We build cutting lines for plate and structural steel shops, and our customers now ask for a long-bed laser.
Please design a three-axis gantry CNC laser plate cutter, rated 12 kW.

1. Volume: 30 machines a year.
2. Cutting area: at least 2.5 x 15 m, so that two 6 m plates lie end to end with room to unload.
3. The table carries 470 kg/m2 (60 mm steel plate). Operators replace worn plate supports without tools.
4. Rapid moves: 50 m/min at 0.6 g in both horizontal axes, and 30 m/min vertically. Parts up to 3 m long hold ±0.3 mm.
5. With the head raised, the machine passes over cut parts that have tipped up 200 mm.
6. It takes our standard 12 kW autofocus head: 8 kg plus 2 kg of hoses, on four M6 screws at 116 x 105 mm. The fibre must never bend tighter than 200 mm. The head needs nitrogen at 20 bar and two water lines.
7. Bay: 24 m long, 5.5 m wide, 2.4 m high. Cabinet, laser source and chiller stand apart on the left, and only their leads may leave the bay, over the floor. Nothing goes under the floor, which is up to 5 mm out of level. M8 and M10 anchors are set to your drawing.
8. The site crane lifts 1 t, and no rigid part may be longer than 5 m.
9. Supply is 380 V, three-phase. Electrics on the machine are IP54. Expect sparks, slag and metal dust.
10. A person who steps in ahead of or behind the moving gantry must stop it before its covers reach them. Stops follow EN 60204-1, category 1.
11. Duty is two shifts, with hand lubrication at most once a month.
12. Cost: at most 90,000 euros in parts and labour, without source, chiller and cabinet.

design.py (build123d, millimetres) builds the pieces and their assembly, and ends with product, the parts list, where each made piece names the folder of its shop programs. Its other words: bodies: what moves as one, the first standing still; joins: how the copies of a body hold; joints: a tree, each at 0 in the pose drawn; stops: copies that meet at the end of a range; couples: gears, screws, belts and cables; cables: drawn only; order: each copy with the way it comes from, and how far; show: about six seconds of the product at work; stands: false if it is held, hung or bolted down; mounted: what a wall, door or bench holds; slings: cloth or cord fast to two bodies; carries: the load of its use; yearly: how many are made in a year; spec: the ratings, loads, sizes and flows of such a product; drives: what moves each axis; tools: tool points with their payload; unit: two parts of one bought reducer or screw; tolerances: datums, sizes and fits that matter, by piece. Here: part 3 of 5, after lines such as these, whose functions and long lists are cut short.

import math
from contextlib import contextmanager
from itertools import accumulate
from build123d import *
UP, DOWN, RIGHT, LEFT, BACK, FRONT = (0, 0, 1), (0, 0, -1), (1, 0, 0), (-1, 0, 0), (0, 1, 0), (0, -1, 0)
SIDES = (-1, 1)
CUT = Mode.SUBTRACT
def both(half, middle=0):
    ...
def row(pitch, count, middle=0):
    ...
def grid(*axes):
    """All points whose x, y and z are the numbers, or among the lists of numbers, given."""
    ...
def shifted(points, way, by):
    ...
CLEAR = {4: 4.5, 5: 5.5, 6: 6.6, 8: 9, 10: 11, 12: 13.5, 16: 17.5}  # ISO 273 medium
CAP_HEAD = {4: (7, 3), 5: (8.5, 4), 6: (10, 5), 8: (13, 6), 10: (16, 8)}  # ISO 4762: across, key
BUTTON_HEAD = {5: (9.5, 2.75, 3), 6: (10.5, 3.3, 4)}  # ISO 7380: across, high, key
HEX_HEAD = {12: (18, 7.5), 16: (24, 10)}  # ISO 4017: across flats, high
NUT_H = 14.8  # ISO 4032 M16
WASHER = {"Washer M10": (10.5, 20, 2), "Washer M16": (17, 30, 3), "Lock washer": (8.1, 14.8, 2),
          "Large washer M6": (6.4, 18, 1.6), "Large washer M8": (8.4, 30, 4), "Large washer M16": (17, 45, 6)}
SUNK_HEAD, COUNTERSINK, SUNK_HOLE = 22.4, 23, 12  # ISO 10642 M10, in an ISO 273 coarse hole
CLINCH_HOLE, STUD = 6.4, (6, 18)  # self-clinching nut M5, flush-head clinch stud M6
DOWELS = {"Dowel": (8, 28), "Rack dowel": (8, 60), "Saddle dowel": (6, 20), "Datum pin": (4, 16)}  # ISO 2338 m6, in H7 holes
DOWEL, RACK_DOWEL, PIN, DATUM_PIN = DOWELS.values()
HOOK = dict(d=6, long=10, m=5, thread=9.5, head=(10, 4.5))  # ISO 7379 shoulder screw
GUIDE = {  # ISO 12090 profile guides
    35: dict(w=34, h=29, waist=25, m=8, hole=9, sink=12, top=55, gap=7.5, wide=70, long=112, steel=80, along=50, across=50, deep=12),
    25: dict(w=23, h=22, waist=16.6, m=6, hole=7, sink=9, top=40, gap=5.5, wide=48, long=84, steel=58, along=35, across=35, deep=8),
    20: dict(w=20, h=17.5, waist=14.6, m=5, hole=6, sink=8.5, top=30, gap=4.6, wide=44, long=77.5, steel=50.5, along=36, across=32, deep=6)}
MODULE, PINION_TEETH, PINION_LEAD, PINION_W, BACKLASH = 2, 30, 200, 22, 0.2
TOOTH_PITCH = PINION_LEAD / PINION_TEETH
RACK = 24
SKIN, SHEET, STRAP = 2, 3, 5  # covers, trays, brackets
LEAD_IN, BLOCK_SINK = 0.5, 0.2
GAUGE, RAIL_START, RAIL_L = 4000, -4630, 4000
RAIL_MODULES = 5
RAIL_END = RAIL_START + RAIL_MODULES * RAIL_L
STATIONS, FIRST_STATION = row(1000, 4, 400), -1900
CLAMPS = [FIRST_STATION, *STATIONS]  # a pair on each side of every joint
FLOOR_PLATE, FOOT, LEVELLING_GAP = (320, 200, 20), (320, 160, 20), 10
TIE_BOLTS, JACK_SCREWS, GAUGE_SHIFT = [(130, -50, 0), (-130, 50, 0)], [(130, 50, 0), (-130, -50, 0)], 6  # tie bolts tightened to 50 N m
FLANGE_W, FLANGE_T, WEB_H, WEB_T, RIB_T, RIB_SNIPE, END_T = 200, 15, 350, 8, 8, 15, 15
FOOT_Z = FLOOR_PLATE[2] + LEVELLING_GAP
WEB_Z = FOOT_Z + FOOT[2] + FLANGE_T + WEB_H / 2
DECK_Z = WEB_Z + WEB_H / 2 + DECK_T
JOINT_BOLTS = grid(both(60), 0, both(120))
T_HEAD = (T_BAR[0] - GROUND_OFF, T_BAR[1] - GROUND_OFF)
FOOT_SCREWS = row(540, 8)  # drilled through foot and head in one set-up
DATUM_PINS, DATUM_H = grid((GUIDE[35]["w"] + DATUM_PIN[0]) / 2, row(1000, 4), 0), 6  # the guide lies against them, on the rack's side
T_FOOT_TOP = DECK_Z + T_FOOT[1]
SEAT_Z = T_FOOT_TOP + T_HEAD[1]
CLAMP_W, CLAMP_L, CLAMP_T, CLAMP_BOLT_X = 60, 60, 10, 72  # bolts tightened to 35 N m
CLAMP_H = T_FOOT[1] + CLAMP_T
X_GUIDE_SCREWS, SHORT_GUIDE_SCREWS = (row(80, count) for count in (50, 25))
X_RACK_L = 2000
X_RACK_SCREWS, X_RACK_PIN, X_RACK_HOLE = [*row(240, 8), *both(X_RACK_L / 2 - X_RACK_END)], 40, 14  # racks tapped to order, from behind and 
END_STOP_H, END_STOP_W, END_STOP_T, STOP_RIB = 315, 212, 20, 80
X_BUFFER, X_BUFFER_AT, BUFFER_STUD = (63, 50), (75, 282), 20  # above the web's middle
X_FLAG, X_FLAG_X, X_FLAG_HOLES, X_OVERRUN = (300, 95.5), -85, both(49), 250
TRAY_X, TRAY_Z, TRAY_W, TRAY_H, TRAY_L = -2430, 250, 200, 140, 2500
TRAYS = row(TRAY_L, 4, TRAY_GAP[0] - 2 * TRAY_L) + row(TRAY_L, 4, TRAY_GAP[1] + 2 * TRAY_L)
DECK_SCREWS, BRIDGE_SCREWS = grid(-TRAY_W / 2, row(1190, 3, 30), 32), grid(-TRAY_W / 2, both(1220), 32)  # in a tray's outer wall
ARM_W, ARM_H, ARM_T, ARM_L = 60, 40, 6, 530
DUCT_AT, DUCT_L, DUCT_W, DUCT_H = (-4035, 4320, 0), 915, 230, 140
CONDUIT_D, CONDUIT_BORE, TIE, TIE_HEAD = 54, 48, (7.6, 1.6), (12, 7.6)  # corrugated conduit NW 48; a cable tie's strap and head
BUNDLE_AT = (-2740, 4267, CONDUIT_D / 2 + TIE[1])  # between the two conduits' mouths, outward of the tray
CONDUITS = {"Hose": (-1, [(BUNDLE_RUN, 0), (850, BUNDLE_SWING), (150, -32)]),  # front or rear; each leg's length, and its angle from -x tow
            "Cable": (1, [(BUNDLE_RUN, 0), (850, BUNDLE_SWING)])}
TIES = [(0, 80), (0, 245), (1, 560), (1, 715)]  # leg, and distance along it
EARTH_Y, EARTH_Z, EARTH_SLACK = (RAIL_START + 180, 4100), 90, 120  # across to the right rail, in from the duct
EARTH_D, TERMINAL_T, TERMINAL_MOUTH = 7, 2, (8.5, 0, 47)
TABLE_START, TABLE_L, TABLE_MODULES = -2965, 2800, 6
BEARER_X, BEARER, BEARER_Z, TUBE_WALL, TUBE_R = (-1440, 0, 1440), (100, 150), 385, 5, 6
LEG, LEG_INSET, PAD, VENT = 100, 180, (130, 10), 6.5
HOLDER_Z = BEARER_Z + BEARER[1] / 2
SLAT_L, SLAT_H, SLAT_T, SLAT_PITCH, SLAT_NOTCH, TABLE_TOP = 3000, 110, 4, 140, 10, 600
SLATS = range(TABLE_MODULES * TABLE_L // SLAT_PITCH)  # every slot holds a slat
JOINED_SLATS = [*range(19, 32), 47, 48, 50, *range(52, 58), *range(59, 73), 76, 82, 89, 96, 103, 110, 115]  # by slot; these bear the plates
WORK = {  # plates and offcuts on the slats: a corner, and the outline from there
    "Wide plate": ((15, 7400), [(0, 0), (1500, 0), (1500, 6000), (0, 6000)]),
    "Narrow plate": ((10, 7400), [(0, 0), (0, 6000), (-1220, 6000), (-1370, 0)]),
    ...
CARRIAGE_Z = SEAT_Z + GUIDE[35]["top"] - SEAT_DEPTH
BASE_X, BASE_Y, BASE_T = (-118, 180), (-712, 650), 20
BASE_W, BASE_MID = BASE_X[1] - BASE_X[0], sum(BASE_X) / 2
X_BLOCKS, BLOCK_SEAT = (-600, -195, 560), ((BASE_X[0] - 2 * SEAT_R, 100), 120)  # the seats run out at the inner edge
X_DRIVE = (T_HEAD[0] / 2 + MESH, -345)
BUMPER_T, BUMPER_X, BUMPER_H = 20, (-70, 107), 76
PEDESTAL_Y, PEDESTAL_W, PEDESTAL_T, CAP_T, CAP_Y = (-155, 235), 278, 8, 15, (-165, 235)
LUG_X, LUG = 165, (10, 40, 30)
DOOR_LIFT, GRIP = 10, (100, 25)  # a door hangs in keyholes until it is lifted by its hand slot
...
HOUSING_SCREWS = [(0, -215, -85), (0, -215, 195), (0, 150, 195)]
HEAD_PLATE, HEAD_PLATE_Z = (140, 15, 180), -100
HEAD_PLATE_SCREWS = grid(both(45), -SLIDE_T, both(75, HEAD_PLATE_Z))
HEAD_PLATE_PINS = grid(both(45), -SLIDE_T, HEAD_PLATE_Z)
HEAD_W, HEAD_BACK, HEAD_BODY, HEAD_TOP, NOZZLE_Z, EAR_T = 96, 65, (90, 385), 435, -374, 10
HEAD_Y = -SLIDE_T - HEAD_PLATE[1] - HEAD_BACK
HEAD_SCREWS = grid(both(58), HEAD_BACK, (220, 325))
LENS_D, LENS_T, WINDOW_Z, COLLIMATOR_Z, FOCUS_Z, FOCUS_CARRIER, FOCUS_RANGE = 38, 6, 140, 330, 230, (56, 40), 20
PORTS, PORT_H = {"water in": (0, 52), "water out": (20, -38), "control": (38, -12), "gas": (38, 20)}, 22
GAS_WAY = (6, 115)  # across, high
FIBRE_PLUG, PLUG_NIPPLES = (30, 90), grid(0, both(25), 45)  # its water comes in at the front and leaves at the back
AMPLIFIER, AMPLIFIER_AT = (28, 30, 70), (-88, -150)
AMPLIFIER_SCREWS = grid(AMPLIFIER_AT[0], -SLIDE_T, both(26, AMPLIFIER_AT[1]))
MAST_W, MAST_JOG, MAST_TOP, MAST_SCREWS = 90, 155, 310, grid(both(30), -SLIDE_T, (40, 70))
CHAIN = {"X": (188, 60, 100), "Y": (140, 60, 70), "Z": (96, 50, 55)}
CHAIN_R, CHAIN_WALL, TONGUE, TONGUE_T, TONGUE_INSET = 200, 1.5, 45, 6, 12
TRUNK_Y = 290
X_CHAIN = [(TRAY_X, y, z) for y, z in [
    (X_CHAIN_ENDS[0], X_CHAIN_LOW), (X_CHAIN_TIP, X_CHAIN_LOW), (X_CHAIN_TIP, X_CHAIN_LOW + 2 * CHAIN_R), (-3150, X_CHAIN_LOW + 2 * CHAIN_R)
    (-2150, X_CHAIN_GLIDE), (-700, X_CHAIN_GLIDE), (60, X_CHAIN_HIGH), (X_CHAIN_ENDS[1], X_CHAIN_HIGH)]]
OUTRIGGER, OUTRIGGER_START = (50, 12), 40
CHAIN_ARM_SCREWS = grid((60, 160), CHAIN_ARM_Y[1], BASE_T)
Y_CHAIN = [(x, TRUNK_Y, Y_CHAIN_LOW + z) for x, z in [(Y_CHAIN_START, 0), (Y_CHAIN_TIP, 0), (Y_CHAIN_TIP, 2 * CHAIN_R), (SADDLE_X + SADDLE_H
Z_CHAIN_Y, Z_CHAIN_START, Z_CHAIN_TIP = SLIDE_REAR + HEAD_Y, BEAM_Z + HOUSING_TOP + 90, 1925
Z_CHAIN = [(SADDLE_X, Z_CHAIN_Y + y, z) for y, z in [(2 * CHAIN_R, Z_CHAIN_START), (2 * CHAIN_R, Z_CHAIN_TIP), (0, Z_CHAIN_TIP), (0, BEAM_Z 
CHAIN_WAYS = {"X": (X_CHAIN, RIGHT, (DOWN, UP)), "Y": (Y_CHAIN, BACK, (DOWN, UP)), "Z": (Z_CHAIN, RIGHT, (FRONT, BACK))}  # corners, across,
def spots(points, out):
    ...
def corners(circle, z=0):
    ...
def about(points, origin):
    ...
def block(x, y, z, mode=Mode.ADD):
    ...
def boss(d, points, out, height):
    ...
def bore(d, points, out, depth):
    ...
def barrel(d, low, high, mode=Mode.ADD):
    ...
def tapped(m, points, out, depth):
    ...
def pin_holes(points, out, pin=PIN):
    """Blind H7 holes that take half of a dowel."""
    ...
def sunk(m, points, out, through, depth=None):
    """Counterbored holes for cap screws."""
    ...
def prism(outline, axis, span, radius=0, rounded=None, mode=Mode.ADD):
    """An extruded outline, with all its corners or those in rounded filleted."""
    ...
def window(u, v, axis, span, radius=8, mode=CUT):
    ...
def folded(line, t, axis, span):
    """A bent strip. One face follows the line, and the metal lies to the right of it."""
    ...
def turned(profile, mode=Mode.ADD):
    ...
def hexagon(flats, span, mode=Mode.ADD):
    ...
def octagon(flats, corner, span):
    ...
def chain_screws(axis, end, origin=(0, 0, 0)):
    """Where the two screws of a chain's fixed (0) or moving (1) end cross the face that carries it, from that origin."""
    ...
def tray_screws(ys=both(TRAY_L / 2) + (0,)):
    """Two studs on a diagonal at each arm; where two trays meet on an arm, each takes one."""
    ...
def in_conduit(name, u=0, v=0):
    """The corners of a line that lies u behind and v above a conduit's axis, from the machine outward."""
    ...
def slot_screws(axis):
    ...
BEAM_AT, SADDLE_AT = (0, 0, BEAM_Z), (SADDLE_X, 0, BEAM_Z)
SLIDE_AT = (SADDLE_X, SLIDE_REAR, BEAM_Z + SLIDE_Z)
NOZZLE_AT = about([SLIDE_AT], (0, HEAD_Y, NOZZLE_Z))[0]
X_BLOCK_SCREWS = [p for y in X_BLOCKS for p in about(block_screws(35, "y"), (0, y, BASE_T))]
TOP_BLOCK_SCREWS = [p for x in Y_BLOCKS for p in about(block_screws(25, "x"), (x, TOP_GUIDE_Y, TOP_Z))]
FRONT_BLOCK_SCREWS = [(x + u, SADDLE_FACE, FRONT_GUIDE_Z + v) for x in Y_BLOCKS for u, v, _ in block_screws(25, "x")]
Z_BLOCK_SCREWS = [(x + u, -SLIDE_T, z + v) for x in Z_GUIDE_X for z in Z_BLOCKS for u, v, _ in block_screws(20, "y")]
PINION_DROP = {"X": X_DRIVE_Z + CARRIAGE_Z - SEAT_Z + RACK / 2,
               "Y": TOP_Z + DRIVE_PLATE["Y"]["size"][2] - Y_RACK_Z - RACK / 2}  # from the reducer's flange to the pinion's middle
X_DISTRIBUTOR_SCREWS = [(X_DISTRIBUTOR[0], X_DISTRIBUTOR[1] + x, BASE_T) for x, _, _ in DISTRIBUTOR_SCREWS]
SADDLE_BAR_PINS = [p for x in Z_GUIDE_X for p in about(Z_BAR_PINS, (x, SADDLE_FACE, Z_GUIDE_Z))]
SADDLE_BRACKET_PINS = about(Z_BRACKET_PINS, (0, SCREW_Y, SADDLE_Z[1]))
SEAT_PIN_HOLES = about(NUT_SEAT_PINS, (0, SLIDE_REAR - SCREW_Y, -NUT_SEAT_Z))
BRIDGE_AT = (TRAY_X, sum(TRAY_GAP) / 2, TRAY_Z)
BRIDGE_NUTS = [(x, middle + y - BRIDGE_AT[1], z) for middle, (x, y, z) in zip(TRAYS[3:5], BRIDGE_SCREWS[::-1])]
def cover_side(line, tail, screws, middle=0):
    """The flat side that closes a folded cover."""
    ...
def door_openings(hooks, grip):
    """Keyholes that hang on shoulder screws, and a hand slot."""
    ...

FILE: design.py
def make_nut_seat():
    wide, deep, high = NUT_SEAT
    face = SLIDE_REAR - SCREW_Y
    with BuildPart() as seat:
        window(both(wide / 2), (face, face + deep), "z", (-high, 0), 3, Mode.ADD)
        barrel(NUT_D, -high, 0, CUT)  # H7 for the ball nut
        turned([(0, 0), (NUT_D / 2 + LEAD_IN, 0), (NUT_D / 2, -LEAD_IN), (0, -LEAD_IN)], CUT)
        tapped(5, corners(NUT_CIRCLE), UP, 12)
        tapped(6, about(NUT_SEAT_SCREWS, (0, face, -NUT_SEAT_Z)), FRONT, 14)
        pin_holes(SEAT_PIN_HOLES, FRONT)
    return seat.part


def make_z_flag():
    with BuildPart() as flag:
        block(both(Z_FLAG[0] / 2), (0, Z_FLAG[1]), both(Z_FLAG[2] / 2))
        tapped(5, about(Z_FLAG_SCREWS, (-Z_FLAG_AT[0], 0, -Z_FLAG_AT[1])), FRONT, 10)
    return flag.part


def make_ball_screw():
    r = SCREW_D / 2
    with BuildPart() as screw:
        turned([(0, -SCREW_L - 11), (4.5, -SCREW_L - 11), (5, -SCREW_L - 10.5), (5, -SCREW_L), (r, -SCREW_L), (r, 0), (6, 0), (6, 36), (5, 36), (5, 50.5), (4.5, 51), (0, 51)])
    return screw.part


def make_ball_nut():
    across_flange, flats, thick = NUT_FLANGE
    with BuildPart() as nut:
        with BuildSketch():
            Circle(across_flange / 2)
            Rectangle(across_flange, flats, mode=Mode.INTERSECT)
        extrude(amount=thick)
        barrel(NUT_D - 0.03, thick - NUT_L, 0)
        chamfer(nut.edges().group_by(Axis.Z)[0], LEAD_IN)
        barrel(SCREW_D + 0.1, thick - NUT_L, thick, CUT)
        bore(CLEAR[5], corners(NUT_CIRCLE), DOWN, thick)
    return nut.part


def make_support(length, screws):
    """A bearing support's housing with the outer rings."""
    with BuildPart() as housing:
        block(both(SUPPORT_W / 2), (SUPPORT_AXIS - SUPPORT_SHOULDER, SUPPORT_AXIS), (0, length))
        block(both(17), (SUPPORT_AXIS - SUPPORT_H, SUPPORT_AXIS), (0, length))
        barrel(19, 0, length, CUT)
        barrel(22.06, 4.95, length - 2.95, CUT)
        bore(CLEAR[6], shifted(screws, BACK, SUPPORT_AXIS), BACK, SUPPORT_SHOULDER)
    return housing.part


def make_fixed_bearing():
    with BuildPart() as rings:
        barrel(22, 5, FIXED_L - 3)
        barrel(18, FIXED_L - 3, FIXED_L + 4)
        barrel(12, 5, FIXED_L + 4, CUT)
    return rings.part


def make_floating_bearing():
    with BuildPart() as ring:
        barrel(22, 5, FLOATING_L - 3)
        barrel(9.99, 5, FLOATING_L - 3, CUT)
    return ring.part


def make_lock_nut():
    with BuildPart() as nut:
        octagon(19, 2, (0, 10))
        barrel(12, 0, 10, CUT)
    return nut.part


def make_stop_ring():
    with BuildPart() as ring:
        barrel(NUT_D, 0, RING_H)
        barrel(SCREW_D + 3, 0, RING_H, CUT)
    return ring.part


def make_coupling():
    (d, long), servo = COUPLING, SERVO[MOTOR["Z"][0]]
    with BuildPart() as coupling:
        turned([(5, 0), (d / 2, 0), (d / 2, 15), (d / 2 - 3, 15), (d / 2 - 3, 26), (d / 2, 26), (d / 2, long), (servo["shaft"] / 2, long), (servo["shaft"] / 2, 15), (5, 15)])
        block((-servo["shaft"] / 2 - servo["key"][1] - 0.3, 0), both(servo["key"][0] / 2), (26, long), CUT)
        for hub in ((0, 15), (26, long)):
            block((0, d / 2), both(0.75), hub, CUT)
        bore(4, shifted(COUPLING_SCREWS, BACK, d / 2), BACK, d / 2)
        bore(CLEAR[4], COUPLING_SCREWS, FRONT, 5)
        bore(7.5, COUPLING_SCREWS, BACK, d / 2)
    return coupling.part


def make_chain_mast():
    face, top = -SLIDE_T - STRAP, HEAD_Y + CHAIN["Z"][1] / 2
    with BuildPart() as mast:
        folded([(face, 25), (face, MAST_JOG), (top, MAST_JOG + face - top), (top, MAST_TOP)], STRAP, "x", both(MAST_W / 2))
        bore(CLEAR[6], MAST_SCREWS, BACK, STRAP)
        bore(CLEAR[6], chain_screws("Z", 1, SLIDE_AT), FRONT, STRAP)
    return mast.part


def make_z_housing():
    (front, low), half, roof = HOUSING[0], HEAD_NOTCH[0] / 2, (HOUSING_TOP - SKIN, HOUSING_TOP)
    notch = [(half, low), (half, HEAD_NOTCH[1] - NOTCH_CORNER), (half - NOTCH_CORNER, HEAD_NOTCH[1])]
    with BuildPart() as housing:
        folded(HOUSING, SKIN, "x", both(SADDLE_HALF))
        prism(notch + [(-x, z) for x, z in notch[::-1]], "y", (front, front + SKIN), mode=CUT)
        window(both(ROOF_OPENING[0] / 2), ROOF_OPENING[1:], "z", roof, WINDOW_R)
        window(*(both(size / 2, at) for size, at in zip(ROOF_WAY, ROOF_WAY_AT)), "z", roof, WINDOW_R)
        bore(CLEAR[6], chain_screws("Y", 1, SADDLE_AT), DOWN, SKIN)
    return housing.part


def make_z_housing_left():
    with BuildPart() as side:
        cover_side(HOUSING, HOUSING_TAIL, HOUSING_SCREWS + HOUSING_LUGS)
        door_openings(HOUSING_HOOKS, HOUSING_GRIP)
    return side.part


def make_roof_baffle():
    with BuildPart() as baffle:
        block(both(BAFFLE[0] / 2), (0, SKIN), (-BAFFLE[1], 0))
        window(both(BAFFLE_NOTCH[0] / 2), both(BAFFLE_NOTCH[1], -BAFFLE[1]), "y", (0, SKIN))  # round the Z motor
    return baffle.part


def make_z_housing_right():
    wide, high, _ = CHAIN["Y"]
    with BuildPart() as side:
        cover_side(HOUSING, HOUSING_TAIL, HOUSING_SCREWS)
        window(both(wide / 2 + 4, TRUNK_Y), both(high + SKIN + 4, HOUSING_TOP), "x", both(SKIN / 2), 4)
    return side.part


def make_chain_lug():
    with BuildPart() as lug:
        block(both(CHAIN["Z"][0] / 2 + 6), (-STRAP, 0), (0, Z_CHAIN_START - BEAM_Z - HOUSING_TOP))
        bore(CLEAR[6], chain_screws("Z", 0, (SADDLE_X, Z_CHAIN[0][1] - CHAIN["Z"][1] / 2, BEAM_Z + HOUSING_TOP)), BACK, STRAP)
    return lug.part


# ======== Cutting head
def make_head_plate():
    wide, thick, high = HEAD_PLATE
    with BuildPart() as plate:
        window(both(wide / 2), both(high / 2, HEAD_PLATE_Z), "y", (-SLIDE_T - thick, -SLIDE_T), 6, Mode.ADD)
        sunk(8, shifted(HEAD_PLATE_SCREWS, FRONT, thick), FRONT, thick)
        bore(6, about(HEAD_SCREWS, (0, HEAD_Y, NOZZLE_Z)), FRONT, thick)
        bore(PIN[0], HEAD_PLATE_PINS, BACK, thick)
    return plate.part


def make_cutting_head():
    half, (low, top) = HEAD_W / 2, HEAD_BODY
    room = both(FOCUS_CARRIER[1] / 2 + FOCUS_RANGE, FOCUS_Z)
    with BuildPart() as head:
        block(both(half), (-half, HEAD_BACK), HEAD_BODY)
        chamfer(head.edges().filter_by(Axis.Z), 4)
        octagon(78, 10, (42, low))  # capacitive sensor body
        turned([(0, 22), (22, 22), (22, 33), (25, 42), (0, 42)])  # lock ring and cone
        for x, _, z in HEAD_SCREWS:  # mounting ears
            inner, outer = math.copysign(half - 6, x), x + math.copysign(9, x)
            prism([(inner, z - 26), (outer, z - 10), (outer, z + 10), (inner, z + 26)], "y", (HEAD_BACK - EAR_T, HEAD_BACK))
        bore(CLEAR[6], HEAD_SCREWS, BACK, EAR_T)
        for drawer in ((100, 126), (130, 156), (160, 178), (182, 210)):  # status display, two window drawers, centring module
            block(both(half - 6), (-half - 4, -half), drawer)
        boss(6, grid(row(14, 4), -half - 4, 113), FRONT, 1.5)
        boss(14, grid(both(32), -half - 4, 143), FRONT, 7)
        boss(7, grid(both(36), -half, (169, 196, 228, 340)), FRONT, 6)
        barrel(54, top, HEAD_TOP)  # fibre socket
        boss(16, [(*at, top) for at in PORTS.values()], UP, PORT_H)
        boss(9, [(-half, -20, low + 10)], LEFT, 10)  # SMA socket
        turned([(0, 22), (6, 22), (LENS_D / 2 - 2, WINDOW_Z), (LENS_D / 2 - 2, COLLIMATOR_Z + LENS_T), (10, top), (10, HEAD_TOP), (0, HEAD_TOP)], CUT)
        gas = (*PORTS["gas"], 0)  # from its port to the room under the protective window
        bore(GAS_WAY[0], shifted([gas], UP, GAS_WAY[1] - GAS_WAY[0]), DOWN, HEAD_TOP)
        bore(GAS_WAY[0] - 1, shifted([gas], UP, GAS_WAY[1]), gas, math.hypot(*gas))
        for z in (WINDOW_Z, COLLIMATOR_Z):
            barrel(LENS_D, z, z + LENS_T, CUT)
        barrel(FOCUS_CARRIER[0] + 0.06, *room, CUT)
        block((0, FOCUS_CARRIER[0] / 2 + 8.05), both(6.03), room, CUT)
    return head.part


def make_focus_carrier():
    d, high = FOCUS_CARRIER
    with BuildPart() as carrier:
        barrel(d, *both(high / 2))
        block((0, d / 2 + 8), both(6), both(high / 2))
        barrel(LENS_D - 4, *both(high / 2), CUT)
        barrel(LENS_D, 0, LENS_T, CUT)
    return carrier.part


def make_lens():
    with BuildPart() as lens:
        barrel(LENS_D, 0, LENS_T)
    return lens.part


def make_ceramic_ring():
    with BuildPart() as ring:
        turned([(5, 15), (14, 15), (16, 22), (6, 22)])
    return ring.part


def make_nozzle():
    with BuildPart() as nozzle:
        turned([(1, 0), (3, 0), (14, 10), (14, 15), (5, 15)])
    return nozzle.part


def make_fibre_plug():
    d, long = FIBRE_PLUG
    with BuildPart() as plug:
        turned([(0, -35), (9, -35), (10, -34), (10, 0), (d / 2, 0), (d / 2, long - 30), (8, long), (0, long)])
        for mouth, inward in zip(PLUG_NIPPLES, (BACK, FRONT)):
            boss(12, [mouth], inward, d / 2)
    return plug.part


def make_height_amplifier():
    wide, deep, high = AMPLIFIER
    with BuildPart() as amplifier:
        window(both(wide / 2), both(high / 2), "y", (-deep, 0), 3, Mode.ADD)
        boss(9, [(0, -deep / 2, -high / 2 - 10)], UP, high + 20)
        bore(CLEAR[4], about(AMPLIFIER_SCREWS, (-AMPLIFIER_AT[0], SLIDE_T, -AMPLIFIER_AT[1])), BACK, deep)
    return amplifier.part


# ======== Fasteners
def shank(m, length):
    turned([(0, -length), (m / 2 - 0.6, -length), (m / 2, 0.6 - length), (m / 2, 0), (0, 0)])


def make_cap_screw(m, length):
    with BuildPart() as screw:
        shank(m, length)
        barrel(CAP_HEAD[m][0], 0, m)
        hexagon(CAP_HEAD[m][1], (0.45 * m, m), CUT)
    return screw.part


def make_button_screw(m, length):
    d, high, key = BUTTON_HEAD[m]
    with BuildPart() as screw:
        shank(m, length)
        turned([(0, 0), (d / 2, 0), (d / 2, 0.15 * high), (0.4 * d, 0.62 * high), (0.23 * d, high), (0, high)])
        hexagon(key, (0.3 * high, high), CUT)
    return screw.part


def make_bolt(m, length):
    with BuildPart() as bolt:
        shank(m, length)
        hexagon(HEX_HEAD[m][0], (0, HEX_HEAD[m][1]))
    return bolt.part


def make_set_screw(m, length):
    with BuildPart() as screw:
        shank(m, length)
        hexagon(m / 2, (-m / 2, 0), CUT)
    return screw.part


def make_nut():
    with BuildPart() as nut:
        hexagon(HEX_HEAD[16][0], (0, NUT_H))
        barrel(16, 0, NUT_H, CUT)
    return nut.part


def make_chain_nut():  # ISO 7040 M6
    with BuildPart() as nut:
        hexagon(10, (0, 5.2))
        turned([(0, 5.2), (4.7, 5.2), (4, 7), (0, 7)])
        barrel(6, 0, 7, CUT)
    return nut.part


def make_clinch_nut():
    with BuildPart() as nut:
        barrel(8.7, 0, 2)
        barrel(CLINCH_HOLE, -0.9, 0)
        barrel(5, -0.9, 2, CUT)
    return nut.part


def make_thin_nut():  # ISO 4035 M6
    with BuildPart() as nut:
        hexagon(10, (0, 3))
        barrel(6, 0, 3, CUT)
    return nut.part


def make_washer(name):
    hole, d, thick = WASHER[name]
    with BuildPart() as washer:
        barrel(d, 0, thick)
        barrel(hole, 0, thick, CUT)
    return washer.part


def make_clinch_stud():
    with BuildPart() as stud:
        barrel(STUD[0], 0, STUD[1])
        chamfer(stud.edges().group_by(Axis.Z)[-1], 0.6)
    return stud.part


def make_dowel(name):
    d, long = DOWELS[name]
    with BuildPart() as dowel:
        barrel(d, 0, long)
        chamfer(dowel.edges().filter_by(GeomType.CIRCLE), d / 10)
    return dowel.part


def make_sunk_screw(m, length):
    with BuildPart() as screw:
        shank(m, length)
        turned([(0, 0), (SUNK_HEAD / 2, 0), (0, -SUNK_HEAD / 2)])
        hexagon(0.6 * m, (-0.44 * m, 0), CUT)
    return screw.part


def make_shoulder_screw():
    top = HOOK["long"] + HOOK["head"][1]
    with BuildPart() as screw:
        shank(HOOK["m"], HOOK["thread"])
        barrel(HOOK["d"], 0, HOOK["long"])
        barrel(HOOK["head"][0], HOOK["long"], top)
        hexagon(3, (top - 2.4, top), CUT)
    return screw.part


def make_grease_nipple():  # DIN 71412 A, M6
    with BuildPart() as nipple:
        shank(6, 5.5)
        hexagon(7, (0, 3))
        turned([(0, 3), (2.4, 3), (2.4, 6), (3.25, 7.5), (3.25, 8.5), (2, 10.5), (0, 10.5)])
    return nipple.part


# ======== Where each copy stands, in the order of assembly
PLACES, BODIES, JOINS, ORDER = {}, {"bed": []}, [], [[]]
STANDARDS = {"Cap screw": "ISO4762", "Button screw": "ISO7380", "Sunk screw": "ISO10642", "Bolt": "ISO4017", "Set screw": "ISO4026"}
HALF_TURN = (0, 0, 180)


def copy_of(piece, place, body):
    PLACES.setdefault(piece, []).append(place if isinstance(place, Location) else Location(place))
    name = f"{piece}-{len(PLACES[piece])}"
    BODIES.setdefault(body, []).append(name)
    return name


def copies(piece):
    return [f"{piece}-{k + 1}" for k in range(len(PLACES[piece]))]


def step(names, come=UP, travel=300, path=None):
    ORDER[-1].append({"put": names, "path": path} if path else {"put": names, "from": list(come), "travel": travel})
    return names


def put(body, piece, places, come=UP, travel=300, **joins):
    """One step: copies of a piece that come from one side, each joined to the copies named under weld, press, glue or rests."""
    names = step([copy_of(piece, place, body) for place in places], come, travel)
    JOINS.extend([name, other, how] for name in names for how, others in joins.items() for other in others)
    return names


def screws(body, piece, points, out, origin=(0, 0, 0), lift=0):
    """Screws whose heads bear that far out from the points."""
    return put(body, piece, spots(shifted(about(points, origin), out, lift), out), out, int(piece.split("x")[-1]) + 2 + max(-lift, 0))

def washers(body, piece, points, out, origin):
    """Lays washers on the points, and gives their thickness."""
    put(body, piece, spots(about(points, origin), out), out, 20)
    return WASHER[piece][2]


def pins(body, host, points, out, origin):
    """Dowels, pressed into the host by half their length."""
    put(body, "Saddle dowel", spots(shifted(about(points, origin), out, -PIN[1] / 2), out), out, PIN[1], press=host)


def beside_web(piece, pattern, origins, out, lift, clear=55):
    """Fasteners of a rail module, which are brought in from their own side of its web."""
    for side in SIDES:
        points = [p for origin in origins for p in about([p for p in pattern if side * p[0] > 0], origin)]
        step([copy_of(piece, place, "bed") for place in spots(shifted(points, out, lift), out)], path=[[clear * v for v in out], [side * FLANGE_W, 0, 0]])


@contextmanager
def built_aside(name, come=UP, travel=600, path=None):
    ORDER.append([])
    yield
    steps = ORDER.pop()
    ORDER[-1].append({"group": name, "steps": steps})
    step(["@" + name], come, travel, path)


def named(side):
    return "left" if side < 0 else "right"


def outward(side):
    """The turn about z that takes a piece's +x away from the machine's middle."""
    return 0, 0, 90 - 90 * side


def sided(side, points):
    return [(side * x, y, z) for x, y, z in points]


X_RANGE = (RAIL_START + X_BUFFER[1] - BASE_Y[0], RAIL_END - X_BUFFER[1] - BASE_Y[1])
Y_RANGE = both(Y_STROKE / 2 + Y_OVERRUN, -SADDLE_X)
TRAY_ARMS = sorted({y + by for y in TRAYS for by in row(TRAY_L / 2, 3) if y + by > RAIL_START})
X_FLAGS = [end + X_SWITCH[1] - side * (X_OVERRUN - X_FLAG[0] / 2) for side, end in zip(SIDES, X_RANGE)]
TABLE_MIDDLES = row(TABLE_L, TABLE_MODULES, TABLE_START + TABLE_MODULES * TABLE_L / 2)
RAIL_LUGS = {"left end": (-1, 1, EARTH_Y[0]), "right end": (1, -1, EARTH_Y[0]), "left rail": (-1, -1, EARTH_Y[1]),  # line, face of its web, y
             **{f"rail by table {k + 1}": (-1, 1, y + TABLE_L / 2 - LEG_INSET + EARTH_SLACK) for k, y in enumerate(TABLE_MIDDLES)}}
EARTH = {}


def weld_earth_lug(name, host, at, out):
    EARTH[name] = Plane(at, x_dir=UP, z_dir=out)
    put("bed", "Earth lug", [EARTH[name].location], out, 150, weld=host)


def connect_earth():
    for lug in EARTH.values():
        put("bed", "Ring terminal", [lug.location], tuple(lug.z_dir), 150)
        for piece, lift in (("Lock washer", 0), ("Cap screw M8x16", WASHER["Lock washer"][2])):
            seat = lug.from_local_coords((LUG[0] / 2 + TERMINAL_T + lift, 0, LUG[2] / 2))
            step([copy_of(piece, seat, "bed")], path=[[0, 0, 25], list(lug.z_dir * FLANGE_W)])


def weld_rail_module(side, y, stations):
    x = side * GAUGE / 2
    on_module = lambda ys: [v for v in ys if side < 0 and abs(v - y) < RAIL_L / 2]
    bottom = put("bed", "Bottom flange", [(x, y, WEB_Z - (WEB_H + FLANGE_T) / 2)])
    web = put("bed", "Rail web", [(x, y, WEB_Z)], weld=bottom)
    top = put("bed", "Top flange", [(x, y, DECK_Z)], weld=web)
    for end in SIDES:
        put("bed", "Joint plate", [(x, y + end * (RAIL_L - END_T) / 2, WEB_Z)], (0, end, 0), weld=web + top + bottom)
    for face in SIDES:
        put("bed", "Rail rib", [Location((x + face * WEB_T / 2, v, WEB_Z), outward(face)) for v in stations], (face, 0, 0), weld=web + top + bottom)
    put("bed", "Rail foot", grid(x, stations, FOOT_Z), DOWN, weld=bottom)
    if arms := on_module(TRAY_ARMS):
        put("bed", "Tray arm", [Location((x - WEB_T / 2, v, TRAY_Z), (0, 180, 0)) for v in arms], LEFT, weld=web)
    if flags := on_module(X_FLAGS):  # stitched on once the top is milled
        put("bed", "X flag", grid(x - X_FLAG_X, flags, DECK_Z), weld=top)
    for name, (line, face, v) in RAIL_LUGS.items():
        if line == side and abs(v - y) < RAIL_L / 2:
            weld_earth_lug(name, web, (x + face * WEB_T / 2, v, WEB_Z - EARTH_Z), (face, 0, 0))


def bolt_joint(x, y, out, bolt="Bolt M16x50", thick=END_T):
    """Four bolts through two plates that meet at y, with their heads toward out."""
    beside_web(bolt, JOINT_BOLTS, [(x, y, WEB_Z)], out, thick)
    beside_web("Nut", JOINT_BOLTS, [(x, y, WEB_Z)], tuple(-v for v in out), END_T)


def lay_rail_line(side):
    x, middles = side * GAUGE / 2, row(RAIL_L, RAIL_MODULES, (RAIL_START + RAIL_END) / 2)
    clamped = [y + v for y in middles for v in CLAMPS]
    feet = [middles[0] + FIRST_STATION] + [y + v for y in middles for v in STATIONS]
    put("bed", "Floor plate", grid(x, feet, 0))
    for k, y in enumerate(middles):
        here = [v for v in feet if abs(v - y) < RAIL_L / 2]
        with built_aside(f"{named(side)} rail module {k + 1}"):  # MAG fillets, on both sides of the web in turn; stress relieved at 600 C, then milled on top
            weld_rail_module(side, y, here)
        beside_web("Set screw M16x30", JACK_SCREWS, grid(x, here, FLOOR_PLATE[2]), UP, 30)
        beside_web("Washer M16", TIE_BOLTS, grid(x, here, FOOT_Z), UP, FOOT[2])
        beside_web("Bolt M16x50", TIE_BOLTS, grid(x, here, FOOT_Z), UP, FOOT[2] + WASHER["Washer M16"][2])  # their pull locks the jack screws
        if k:
            bolt_joint(x, y - RAIL_L / 2, BACK)
    heads = []
    for k, y in enumerate(middles):
        with built_aside(f"{named(side)} T rail {k + 1}"):  # screwed up with thread locker, so that no weld bows it
            heads += put("bed", "T rail head", [Location((x, y, SEAT_Z), outward(side))])
            put("bed", "Datum pin", about(sided(side, DATUM_PINS), (x, y, SEAT_Z + DATUM_H - DATUM_PIN[1])), travel=DATUM_PIN[1], press=heads[-1:])
            put("bed", "T rail foot", [(x, y, DECK_Z)], DOWN)
            screws("bed", "Sunk screw M10x25", grid(0, FOOT_SCREWS, 0), DOWN, (x, y, DECK_Z), (SUNK_HEAD - COUNTERSINK) / 2)
    put("bed", "Rail clamp", [Plane((x + s * FLANGE_W / 2, y, DECK_Z + CLAMP_H), x_dir=DOWN, z_dir=(0, s, 0)).location for y in clamped for s in SIDES])
    screws("bed", "Bolt M12x35", grid(both(CLAMP_BOLT_X, x), clamped, T_FOOT_TOP), UP, lift=CLAMP_T)
    guides = []
    for y in middles[1:]:  # each guide bridges a joint of the T rails, and lines up their datum pins
        guides += put("bed", "X guide", [Location((x, y - RAIL_L / 2, SEAT_Z), (0, 0, 90))])
    for y in (RAIL_START + RAIL_L / 4, RAIL_END - RAIL_L / 4):
        guides += put("bed", "Short X guide", [Location((x, y, SEAT_Z), (0, 0, 90))])
    for y in middles:
        for v in both(X_RACK_L / 2, y):
            put("bed", "X rack", [x_rack_place(side, v)], (side, 0, 0), 100)
    screws("bed", "Cap screw M8x30", grid(x, [y + v for y in middles for v in X_GUIDE_SCREWS], SEAT_Z + GUIDE[35]["h"]), UP, lift=-GUIDE[35]["sink"])
    screws("bed", "Cap screw M6x60", grid(x - side * T_HEAD[0] / 2, [v + by for y in middles for v in both(X_RACK_L / 2, y) for by in X_RACK_SCREWS], SEAT_Z - RACK / 2), (-side, 0, 0))
    for y, head in zip(middles, heads):
        holes = grid(x - side * T_HEAD[0] / 2, both(X_RACK_L / 2, y - side * X_RACK_PIN), SEAT_Z - RACK / 2)
        put("bed", "Rack dowel", spots(holes, (side, 0, 0)), (-side, 0, 0), RACK_DOWEL[1] + 5, press=[head])
    put("bed", "Guide cover strip", [(x, RAIL_START, SEAT_Z + GUIDE[35]["h"])], glue=guides)
    for y in X_BLOCKS[::-1]:
        put("gantry", "X block", [Location((x, y, SEAT_Z), (0, 0, 90))], FRONT, y - RAIL_START + 100)
    for end, y in zip(SIDES, (RAIL_START, RAIL_END)):
        with built_aside(f"{named(side)} end stop {end}", (0, end, 0), 200):
            stop = put("bed", "End stop", [Location((x, y + end * END_STOP_T / 2, WEB_Z), outward(side))])
            put("bed", "Stop rib", [Location((x, y + end * END_STOP_T, WEB_Z), outward(end))], (0, end, 0), weld=stop)
            put("bed", "X buffer", spots([(x + side * X_BUFFER_AT[0], y, WEB_Z + X_BUFFER_AT[1])], (0, -end, 0)), (0, -end, 0), 30)
        bolt_joint(x, y, (0, end, 0), "Bolt M16x55", END_STOP_T)


def x_rack_place(side, y):
    return Location((side * (GAUGE + T_HEAD[0]) / 2, y, SEAT_Z - RACK), (0, 0, -90 * side))


def lay_tray():
    put("bed", "Tray stand", [(TRAY_X, TRAYS[0] - TRAY_L / 2, 0)])
    for k, at in enumerate(grid(TRAY_X, TRAYS, TRAY_Z)):
        studs = about(tray_screws(), at)
        with built_aside(f"chain tray {k + 1}"):  # the studs' heads lie flush with the chain's track
            tray = put("bed", "Chain tray", [at])
            put("bed", "Clinch stud", spots(shifted(studs, UP, SHEET), DOWN), press=tray)
        put("bed", "Chain nut", spots([(x, y, z - (ARM_T if y > RAIL_START else STRAP)) for x, y, z in studs], DOWN), DOWN, ARM_H)
    ways = [("Glide bridge", BRIDGE_AT, BRIDGE_NUTS), *(("Glide deck", at, DECK_SCREWS) for at in grid(TRAY_X, TRAYS[4:], TRAY_Z))]
    for k, (piece, at, nuts) in enumerate(ways):
        with built_aside(f"glide way {k + 1}"):
            way = put("bed", piece, [at])
            put("bed", "Clinch nut", spots(shifted(about(nuts, at), RIGHT, 2 * SHEET), RIGHT), RIGHT, 20, press=way)
        screws("bed", "Button screw M5x10", nuts, LEFT, at)


def lay_bundle():
    conduits = [put("bed", f"{name} conduit", [BUNDLE_AT])[0] for name in CONDUITS]
    middle, turns = in_conduit("Cable", -CONDUIT_D / 2), [(0, 0, 180 - angle) for _, angle in CONDUITS["Cable"][1]]
    ties = [copy_of("Cable tie", Location(middle[leg], turns[leg]) * Pos(along, 0, 0), "bed") for leg, along in TIES]
    ORDER[-1].append({"put": ties, "in_place": "tied"})
    JOINS.extend([tie, conduit, "tie"] for tie in ties for conduit in conduits)
    end = Location(in_conduit("Cable")[-1], turns[-1])
    put("bed", "Service plug", [end], tuple(end.x_axis.direction), 60)
    put("bed", "Floor duct", [DUCT_AT])


def build_table():
    holders = []
    for k, y in enumerate(TABLE_MIDDLES):
        holders.append([])
        with built_aside(f"table module {k + 1}", travel=800):  # MAG fillets; the holders are stitched on
            crosses = []
            for x in BEARER_X:
                bearer = put("bed", "Table bearer", [(x, y, BEARER_Z)], RIGHT, weld=crosses)
                for end in [-1] * (k == 0) + [1] * (k == TABLE_MODULES - 1):
                    put("bed", "Bearer cap", [(x, y + end * (TABLE_L + SHEET) / 2, BEARER_Z)], (0, end, 0), weld=bearer)
                holders[k] += put("bed", "Slat holder", [(x, y, HOLDER_Z)], weld=bearer)
                legs = put("bed", "Table leg", grid(x, both(TABLE_L / 2 - LEG_INSET, y), PAD[1]), DOWN, weld=bearer)
                pads = put("bed", "Table pad", grid(x, both(TABLE_L / 2 - LEG_INSET, y), 0), DOWN)
                JOINS.extend([pad, leg, "weld"] for pad, leg in zip(pads, legs))
                if x == BEARER_X[0]:
                    weld_earth_lug(f"table {k + 1}", legs[1:], (x - LEG / 2, y + TABLE_L / 2 - LEG_INSET, EARTH_Z), LEFT)
                if x < BEARER_X[-1]:
                    crosses = put("bed", "Table cross member", grid(x + BEARER_X[-1] / 2, both((TABLE_L - BEARER[0]) / 2, y), BEARER_Z), RIGHT, weld=bearer)
    connect_earth()
    slat_y = [TABLE_START + SLAT_PITCH * (slot + 0.5) for slot in SLATS]
    slats = put("bed", "Slat", grid(0, slat_y, TABLE_TOP - SLAT_H))
    JOINS.extend([slat, holder, "rests"] for slat, slot in zip(slats, SLATS) for holder in holders[slot * SLAT_PITCH // TABLE_L])
    for name, ((x, y), outline) in WORK.items():
        under = [slat for slat, slot, at in zip(slats, SLATS, slat_y) if slot in JOINED_SLATS and y < at < y + max(corner[1] for corner in outline)]
        put("bed", name, [(x, y, TABLE_TOP)], rests=under)


DRIVE_AXES, DRIVE_COPIES = {}, {}


def fit_rack_drive(name, axis, body, at, rack, turn, away):
    """Plate, reducer, pinion and servo, built on the bench, lowered beside the rack and pushed into mesh."""
    unit, servo = REDUCER[axis], SERVO[REDUCER[axis]["motor"]]
    thick, top = DRIVE_PLATE[axis]["size"][2], shifted([at], UP, unit["long"])[0]
    along = (rack.inverse() * Location(at)).position.X
    mesh = (0, 0, rack.orientation.Z - 360 * (along % TOOTH_PITCH) / PINION_LEAD)
    with built_aside(f"{name} drive", path=[[MESH_SHIFT * v for v in away], [0, 0, 600]]):
        put(body, f"{axis} drive plate", [at])
        _, output, sun = step([copy_of(f"{axis} reducer", at, body), copy_of(f"{axis} reducer output", Location(at, mesh), f"{name} pinion"),
                               copy_of(f"{axis} reducer input", at, f"{name} rotor")])
        screws(body, {"X": "Cap screw M10x30", "Y": "Cap screw M6x16"}[axis], corners(unit["circle"], -thick), DOWN, at, -unit["m"] - 0.5)
        pinion, = put(f"{name} pinion", f"{axis} pinion", [Location(shifted([at], DOWN, PINION_DROP[axis])[0], mesh)], DOWN, press=[output])
        end = [(0, 0, -unit["reach"] - END_GAP)]
        keeper = washers(f"{name} pinion", f"Large washer M{unit['centre']}", end, DOWN, at)
        screws(f"{name} pinion", {"X": "Bolt M16x30", "Y": "Cap screw M8x16"}[axis], end, DOWN, at, keeper)
        motor = step([copy_of(f"{axis} motor", Location(top, turn), body), copy_of(f"{axis} rotor", top, f"{name} rotor")])
        screws(body, {"X": "Cap screw M8x25", "Y": "Cap screw M6x20"}[axis], corners(servo["circle"]), UP, top, servo["flange"])
    washer = washers(body, {"X": "Washer M10", "Y": "Large washer M6"}[axis], slot_screws(axis), UP, at)
    screws(body, {"X": "Cap screw M10x40", "Y": "Cap screw M6x25"}[axis], slot_screws(axis), UP, at, washer)
    nearest = min(zip(copies(f"{axis} rack"), PLACES[f"{axis} rack"]), key=lambda pair: (pair[1].position - Vector(at)).length)[0]
    DRIVE_AXES[name], DRIVE_COPIES[name] = at, dict(mesh=[pinion, nearest], reducer=[sun, output], motor=motor)


def bolt_chain(body, axis, end, wall):
    """Two screws with lock nuts through a chain's tongue and the wall that it lies on."""
    points, side = chain_screws(axis, end), CHAIN_WAYS[axis][2][end]
    screws(body, {SHEET: "Button screw M6x16", STRAP: "Button screw M6x20"}[wall], points, tuple(-v for v in side), lift=TONGUE_T)
    put(body, "Chain nut", spots(shifted(points, side, wall), side), side, 15)


def hang_door(body, piece, hooks, side_at, out):
    """Shoulder screws stay in their lugs; the door goes over their heads and drops onto them."""
    put(body, "Shoulder screw", spots(about(hooks, side_at), out), out, 20)
    step([copy_of(piece, shifted([side_at], out, SKIN / 2)[0], body)], path=[[0, 0, DOOR_LIFT], [100 * v for v in out]])


def carriage_at(side):
    return side * GAUGE / 2, 0, CARRIAGE_Z


def on_carriage(side, x, y, z):
    return side * (GAUGE / 2 + x), y, CARRIAGE_Z + z


def build_carriage(side):
    origin = carriage_at(side)
    with built_aside(f"{named(side)} carriage"):  # MAG fillets; stress relieved, milled, drilled and tapped afterwards
        base = put("gantry", f"{named(side).title()} carriage plate", [origin])
        walls = put("gantry", "Pedestal wall", [on_carriage(side, BASE_MID, y - end * PEDESTAL_T / 2, BASE_T) for end, y in zip(SIDES, PEDESTAL_Y)], weld=base)
        plates = put("gantry", "Pedestal side", [on_carriage(side, x, 0, BASE_T) for x in both((PEDESTAL_W - PEDESTAL_T) / 2, BASE_MID)], weld=base + walls)
        cap = put("gantry", "Pedestal cap", [on_carriage(side, BASE_MID, 0, BEAM_FOOT)], weld=plates + walls)
        put("gantry", "Bumper plate", [Location(on_carriage(side, 0, y - end * BUMPER_T / 2, 0), outward(side)) for end, y in zip(SIDES, BASE_Y)], DOWN, weld=base)
        put("gantry", "Pinion guard", [Location(on_carriage(side, 0, X_DRIVE[1], 0), outward(side))], DOWN, weld=base)
        put("gantry", "Jack lug", [on_carriage(side, LUG_X + LUG[0] / 2, X_DRIVE[1], BASE_T)], weld=base)
    screws("gantry", "Cap screw M8x25", X_BLOCK_SCREWS, UP, origin)
    put("gantry", "Long grommet", [on_carriage(side, *at, BASE_T) for at in LEAD_HOLES], travel=600)
    for end, y in zip(SIDES, PEDESTAL_Y):
        put("gantry", "Wall edging", [Plane(on_carriage(side, BASE_MID, y, BASE_T + WALL_WINDOW_Z), x_dir=RIGHT, z_dir=(0, -end, 0)).location], (0, end, 0), 60)
    put("gantry", "Dowel", about([on_carriage(side, BASE_MID, LIP_Y, BEAM_FOOT - CAP_T)], (BEAM_DOWEL, 0, 0)), press=cap)
    wide = DRIVE_PLATE["X"]["size"][0]
    fit_rack_drive(f"{named(side)} X", "X", "gantry", on_carriage(side, *X_DRIVE, X_DRIVE_Z), x_rack_place(side, RAIL_START + X_RACK_L / 2), outward(side), (side, 0, 0))
    screws("gantry", "Set screw M8x20", [on_carriage(side, X_DRIVE[0] + wide / 2, X_DRIVE[1], BASE_T + LUG[2] / 2)], (side, 0, 0), lift=20)
    put("gantry", "X rack oiler", [on_carriage(side, *X_OILER, BASE_T)])
    put("gantry", "Oil distributor", [Location(on_carriage(side, *X_DISTRIBUTOR, BASE_T), (0, 0, 90))])
    screws("gantry", "Cap screw M4x40", sided(side, X_DISTRIBUTOR_SCREWS), UP, origin, DISTRIBUTOR[2])
    seat = on_carriage(side, *BOARD_AT, BASE_T)
    if side > 0:
        put("gantry", "Oil pump", [seat])
        screws("gantry", "Cap screw M4x25", BOARD_SCREWS, UP, seat, 10)
    else:
        put("gantry", "Junction box", [seat])
        put("gantry", "Cap screw M4x12", shifted(about(BOX_SCREWS, seat), UP, BOX_FLOOR), travel=BOX[2] + 20)
        put("gantry", "Sensor board", shifted([seat], UP, BOARD_Z))
        screws("gantry", "Cap screw M4x12", BOARD_SCREWS, UP, seat, BOARD_Z + BOARD[2])
        put("gantry", "Junction box lid", [seat])
        screws("gantry", "Cap screw M4x12", BOX_LID_SCREWS, UP, seat, BOX_LID)
        put("gantry", "Proximity switch", [on_carriage(side, *X_SWITCH, BASE_T)])
        put("gantry", "X chain", [X_CHAIN[0]], travel=700)
        bolt_chain("bed", "X", 0, SHEET)
        with built_aside("chain arm"):  # MAG fillets
            bar = put("gantry", "Outrigger", [origin])
            put("gantry", "Chain arm", [origin], weld=bar)
        screws("gantry", "Cap screw M10x30", sided(side, CHAIN_ARM_SCREWS), UP, origin, OUTRIGGER[1])
        screws("gantry", "Button screw M6x10", chain_screws("X", 1), UP, lift=SHEET)


def build_beam():
    g = GUIDE[25]
    put("gantry", "Beam", [BEAM_AT])
    screws("gantry", "Cap screw M10x30", [p for side in SIDES for p in about(BEAM_BOLTS, on_carriage(side, BASE_MID, 0, BEAM_FOOT))], UP, lift=LIP[1])
    for seat, out in (((0, TOP_GUIDE_Y, BEAM_Z + TOP_SEAT), UP), ((0, FRONT_SEAT, BEAM_Z + FRONT_GUIDE_Z), FRONT)):
        place = Plane(seat, x_dir=RIGHT, z_dir=out).location
        put("gantry", "Y guide", [place], out, 100)
        screws("gantry", "Cap screw M6x25", grid(Y_GUIDE_SCREWS, 0, 0), out, seat, g["h"] - g["sink"])
        for x in Y_BLOCKS:
            put("saddle", "Y block", [place * Pos(SADDLE_X + x, 0, 0)], RIGHT, BEAM_L / 2 - SADDLE_X + 200)
    for x in both(Y_RACK_L / 2):
        put("gantry", "Y rack", [(x, Y_RACK_Y, BEAM_Z + Y_RACK_Z)])
        screws("gantry", "Cap screw M6x30", Y_RACK_SCREWS, UP, (x, Y_RACK_Y, BEAM_Z + Y_RACK_Z), -7)
    for side in SIDES:
        stop, flag, out = (side * Y_STOP_X, Y_STOP_Y, BEAM_Z + BEAM_H / 2), (side * Y_FLAG_X, Y_SWITCH_Y, BEAM_Z + BEAM_H / 2), (side, 0, 0)
        put("gantry", "Y stop", [stop])
        screws("gantry", "Cap screw M6x30", Y_STOP_SCREWS, UP, stop, -Y_STOP_SINK)
        put("gantry", "Y buffer", spots(about([stop], (-side * Y_STOP[0] / 2, 0, Y_BUFFER_Z)), (-side, 0, 0)), (-side, 0, 0), 30)
        put("gantry", "Y flag", [flag])
        screws("gantry", "Cap screw M5x16", Y_FLAG_SCREWS, UP, flag, -5.5)
        put("gantry", "End cap", [(side * (BEAM_L + STRAP) / 2, 0, BEAM_Z)], out)
        screws("gantry", "Cap screw M8x20", END_CAP_SCREWS, out, BEAM_AT, BEAM_L / 2 + STRAP)
    brackets = grid(TROUGH_BRACKETS, 0, BEAM_Z)
    put("gantry", "Trough bracket", brackets)
    screws("gantry", "Cap screw M6x16", [p for at in brackets for p in about(BRACKET_BEAM_SCREWS, at)], BACK, lift=STRAP)
    for x in TROUGH_BRACKETS:
        put("gantry", "Bracket edging", [Plane((x, TRUNK_Y, BEAM_Z + CROSSING_Z), x_dir=BACK, z_dir=RIGHT).location], LEFT, 40)
    with built_aside("cable trough"):
        tray = put("gantry", "Cable trough", [BEAM_AT])
        for y, out in zip(TROUGH_Y, (BACK, FRONT)):
            put("gantry", "Clinch nut", spots(shifted(about(LID_SCREWS, (0, y, BEAM_Z)), out, SHEET), out), out, 20, press=tray)
        put("gantry", "Trough edging", [(TROUGH_WINDOW_X, TRUNK_Y, BEAM_Z + TROUGH_Z)])
    put("gantry", "Beam tray", [BEAM_AT])
    screws("gantry", "Button screw M5x8", [p for at in brackets for p in about(BRACKET_TRAY_SCREWS, at)], UP, lift=SHEET)
    put("gantry", "Trough lid", [BEAM_AT])
    for y, out in zip(TROUGH_Y, (FRONT, BACK)):
        screws("gantry", "Button screw M5x8", LID_SCREWS, out, (0, y, BEAM_Z), SKIN)


def on_saddle(x, y, z):
    return SADDLE_X + x, y, BEAM_Z + z


def build_saddle():
    top = put("saddle", "Saddle top", [SADDLE_AT])
    pins("saddle", top, CORNER_PINS, FRONT, SADDLE_AT)
    screws("saddle", "Cap screw M6x16", TOP_BLOCK_SCREWS, UP, SADDLE_AT, -6 - BLOCK_SINK)
    put("saddle", "Proximity switch", [on_saddle(0, Y_SWITCH_Y, TOP_Z)])
    fit_rack_drive("Y", "Y", "saddle", on_saddle(*Y_DRIVE, TOP_Z + DRIVE_PLATE["Y"]["size"][2]), PLACES["Y rack"][0], (0, 0, 0), BACK)
    put("saddle", "Jack block", [on_saddle(0, JACK_Y, TOP_Z)])
    screws("saddle", "Cap screw M6x30", JACK_BLOCK_SCREWS, UP, on_saddle(0, JACK_Y, TOP_Z))
    screws("saddle", "Set screw M6x30", [on_saddle(0, Y_PLATE_BACK, TOP_Z + JACK_AXIS)], BACK, lift=30)  # sets the mesh and takes the teeth's thrust
    put("saddle", "Jack nut", spots([on_saddle(0, JACK_Y + JACK[1] / 2, TOP_Z + JACK_AXIS)], BACK), BACK, 15)
    put("saddle", "Y rack oiler", [on_saddle(*Y_OILER, TOP_Z)])
    put("saddle", "Oil distributor", [on_saddle(*Y_DISTRIBUTOR, TOP_Z)])
    screws("saddle", "Cap screw M4x40", DISTRIBUTOR_SCREWS, UP, on_saddle(*Y_DISTRIBUTOR, TOP_Z))
    with built_aside("saddle plate", FRONT, 300):
        plate = put("saddle", "Saddle plate", [SADDLE_AT])
        pins("saddle", plate, SADDLE_BAR_PINS, FRONT, SADDLE_AT)
        pins("saddle", plate, SADDLE_BRACKET_PINS, UP, SADDLE_AT)
        put("saddle", "Proximity switch", spots(about(Z_SWITCHES, SADDLE_AT), BACK), BACK)
    screws("saddle", "Cap screw M6x25", FRONT_BLOCK_SCREWS, FRONT, SADDLE_AT, -6.5)
    screws("saddle", "Cap screw M6x30", CORNER_SCREWS, FRONT, SADDLE_AT, -6.5)
    for piece, out in (("Left cheek", LEFT), ("Right cheek", RIGHT)):
        put("saddle", piece, shifted([SADDLE_AT], out, (SADDLE_W + CHEEK_T) / 2), out, 100)
        screws("saddle", "Cap screw M6x16", shifted(CHEEK_FRONT_SCREWS + CHEEK_TOP_SCREWS, out, SADDLE_HALF), out, SADDLE_AT, -6.5)

def build_z_axis():
    g, servo = GUIDE[20], SERVO[MOTOR["Z"][0]]
    on_screw = lambda z: on_saddle(0, SCREW_Y, z)
    for x in Z_GUIDE_X:
        seat = on_saddle(x, SADDLE_FACE - Z_BAR[1], Z_GUIDE_Z)
        place = Plane(seat, x_dir=UP, z_dir=FRONT).location
        put("saddle", "Z guide bar", [on_saddle(x, SADDLE_FACE, Z_GUIDE_Z)], FRONT)
        put("saddle", "Z guide", [place], FRONT)
        screws("saddle", "Cap screw M5x45", grid(0, 0, Z_GUIDE_SCREWS), FRONT, seat, g["h"] - g["sink"])
        for z in Z_BLOCKS:
            put("slide", "Z block", [place * Pos(SLIDE_Z + z - Z_GUIDE_Z, 0, 0)], travel=500)
    with built_aside("ball screw", FRONT, 300):
        nut = on_screw(SLIDE_Z + NUT_SEAT_Z)
        screw, _ = step([copy_of("Ball screw", on_screw(SCREW_TOP), "Z screw"), copy_of("Ball nut", nut, "slide")])
        pins("slide", put("slide", "Nut seat", [nut], DOWN), NUT_SEAT_PINS, FRONT, SLIDE_AT)
        screws("slide", "Cap screw M5x20", corners(NUT_CIRCLE), UP, nut, NUT_FLANGE[2])
        for name, z, ring_z, come in (("Fixed", FIXED_Z, FIXED_Z - RING_H, UP), ("Floating", FLOATING_Z, FLOATING_Z + FLOATING_L, DOWN)):
            ring, = put("saddle", "Stop ring", [on_screw(ring_z)], come)
            support, bearing = step([copy_of(f"{name} support", on_screw(z), "saddle"), copy_of(f"{name} bearing", on_screw(z), "Z screw")], come)
            JOINS.append([ring, support, "glue"])
        JOINS.append([bearing, screw, "press"])
        put("Z screw", "Lock nut", [on_screw(FIXED_Z + FIXED_L + 4)])
    supports = shifted(FIXED_SCREWS, UP, FIXED_Z) + shifted(FLOATING_SCREWS, UP, FLOATING_Z)
    screws("saddle", "Cap screw M6x45", supports, FRONT, on_saddle(0, SADDLE_FACE, 0), SUPPORT_SHOULDER)
    coupling = put("Z screw", "Coupling", [on_screw(COUPLING_Z)], clamp=[screw])
    put("saddle", "Z motor bracket", [on_screw(SADDLE_Z[1])])
    screws("saddle", "Cap screw M8x30", Z_BRACKET_SCREWS, UP, on_screw(SADDLE_Z[1]), Z_BRACKET[2])
    DRIVE_AXES["Z"] = flange = on_screw(SADDLE_Z[1] + Z_BRACKET[2])
    _, rotor = step([copy_of("Z motor", Location(flange, (0, 0, -90)), "saddle"), copy_of("Z rotor", Location(flange, HALF_TURN), "Z screw")])
    JOINS.append([*coupling, rotor, "clamp"])
    screws("saddle", "Cap screw M6x20", corners(servo["circle"]), UP, flange, servo["flange"])
    screws("Z screw", "Cap screw M4x12", COUPLING_SCREWS, FRONT, on_screw(COUPLING_Z))
    with built_aside("Z slide", FRONT, 300):
        put("slide", "Z slide", [SLIDE_AT])
        put("slide", "Z flag", about([SLIDE_AT], (Z_FLAG_AT[0], 0, Z_FLAG_AT[1])), BACK)
        screws("slide", "Cap screw M5x20", shifted(Z_FLAG_SCREWS, FRONT, SLIDE_T), FRONT, SLIDE_AT, -5 - BLOCK_SINK)
    screws("slide", "Cap screw M5x20", Z_BLOCK_SCREWS, FRONT, SLIDE_AT, -5 - BLOCK_SINK)
    screws("slide", "Cap screw M6x25", shifted(NUT_SEAT_SCREWS, FRONT, SLIDE_T), FRONT, SLIDE_AT, -6.5)
    put("slide", "Grease nipple", spots(about(NIPPLES, SLIDE_AT), FRONT), FRONT, 20)
    put("slide", "Chain mast", [SLIDE_AT], FRONT)
    screws("slide", "Cap screw M6x16", MAST_SCREWS, FRONT, SLIDE_AT, STRAP)


def on_head(x, y, z):
    return about([NOZZLE_AT], (x, y, z))[0]


def fit_head():
    pins("slide", copies("Z slide"), HEAD_PLATE_PINS, FRONT, SLIDE_AT)
    put("slide", "Head plate", [SLIDE_AT], FRONT)
    screws("slide", "Cap screw M8x20", shifted(HEAD_PLATE_SCREWS, FRONT, HEAD_PLATE[1]), FRONT, SLIDE_AT, -8.5)
    put("slide", "Height amplifier", about([SLIDE_AT], (AMPLIFIER_AT[0], -SLIDE_T, AMPLIFIER_AT[1])), FRONT)
    screws("slide", "Cap screw M4x40", AMPLIFIER_SCREWS, FRONT, SLIDE_AT, AMPLIFIER[1])
    step([*(copy_of(piece, NOZZLE_AT, "slide") for piece in ("Cutting head", "Ceramic ring", "Nozzle")),
          copy_of("Protective window", on_head(0, 0, WINDOW_Z), "slide"), copy_of("Collimator lens", on_head(0, 0, COLLIMATOR_Z), "slide"),
          copy_of("Fibre plug", on_head(0, 0, HEAD_TOP), "slide"),
          *(copy_of(piece, on_head(0, 0, FOCUS_Z), "focus") for piece in ("Focus carrier", "Focus lens"))], FRONT)
    screws("slide", "Cap screw M6x20", HEAD_SCREWS, FRONT, NOZZLE_AT, EAR_T)


def close_saddle():
    for side in SIDES:
        inner, outer = SADDLE_X + side * SADDLE_HALF, side * BEAM_L / 2
        put("saddle", f"{named(side).title()} bellows", [(min(inner, outer), 0, BEAM_Z)])
        screws("saddle", "Cap screw M5x8", BELLOWS_SCREWS, (side, 0, 0), (inner, 0, BEAM_Z), BELLOWS_FRAME)
        screws("gantry", "Cap screw M5x8", BELLOWS_SCREWS, (-side, 0, 0), (outer, 0, BEAM_Z), BELLOWS_FRAME)
    with built_aside("Z housing", travel=800):  # TIG corner seams, ground flush
        wrap = put("saddle", "Z housing", [SADDLE_AT])
        put("saddle", "Cover lug", shifted(about(HOUSING_LUGS + HOUSING_HOOKS, SADDLE_AT), LEFT, SADDLE_HALF - STRAP / 2), LEFT, weld=wrap)
        put("saddle", "Z housing right", shifted([SADDLE_AT], RIGHT, SADDLE_HALF + SKIN / 2), RIGHT, weld=wrap)
        put("saddle", "Chain lug", [on_saddle(0, Z_CHAIN[0][1] - CHAIN["Z"][1] / 2, HOUSING_TOP)], weld=wrap)
        put("saddle", "Roof baffle", [on_saddle(0, ROOF_OPENING[2], HOUSING_TOP - SKIN)], DOWN, 700, weld=wrap)
        put("saddle", "Roof edging", [on_saddle(*ROOF_WAY_AT, HOUSING_TOP - SKIN)])
    hang_door("saddle", "Z housing left", HOUSING_HOOKS, on_saddle(-SADDLE_HALF, 0, 0), LEFT)  # to both motors, the switches and the grease nipples
    screws("saddle", "Button screw M5x8", HOUSING_LUGS, LEFT, SADDLE_AT, SADDLE_HALF + SKIN)
    for out in (LEFT, RIGHT):
        screws("saddle", "Button screw M5x10", HOUSING_SCREWS, out, SADDLE_AT, SADDLE_HALF + SKIN)
    put("saddle", "Y chain", [Y_CHAIN[0]], RIGHT)
    screws("saddle", "Button screw M6x8", chain_screws("Y", 1), UP, lift=SKIN)
    bolt_chain("gantry", "Y", 0, SHEET)
    put("slide", "Z chain", [Z_CHAIN[0]])
    bolt_chain("saddle", "Z", 0, STRAP)
    bolt_chain("slide", "Z", 1, STRAP)
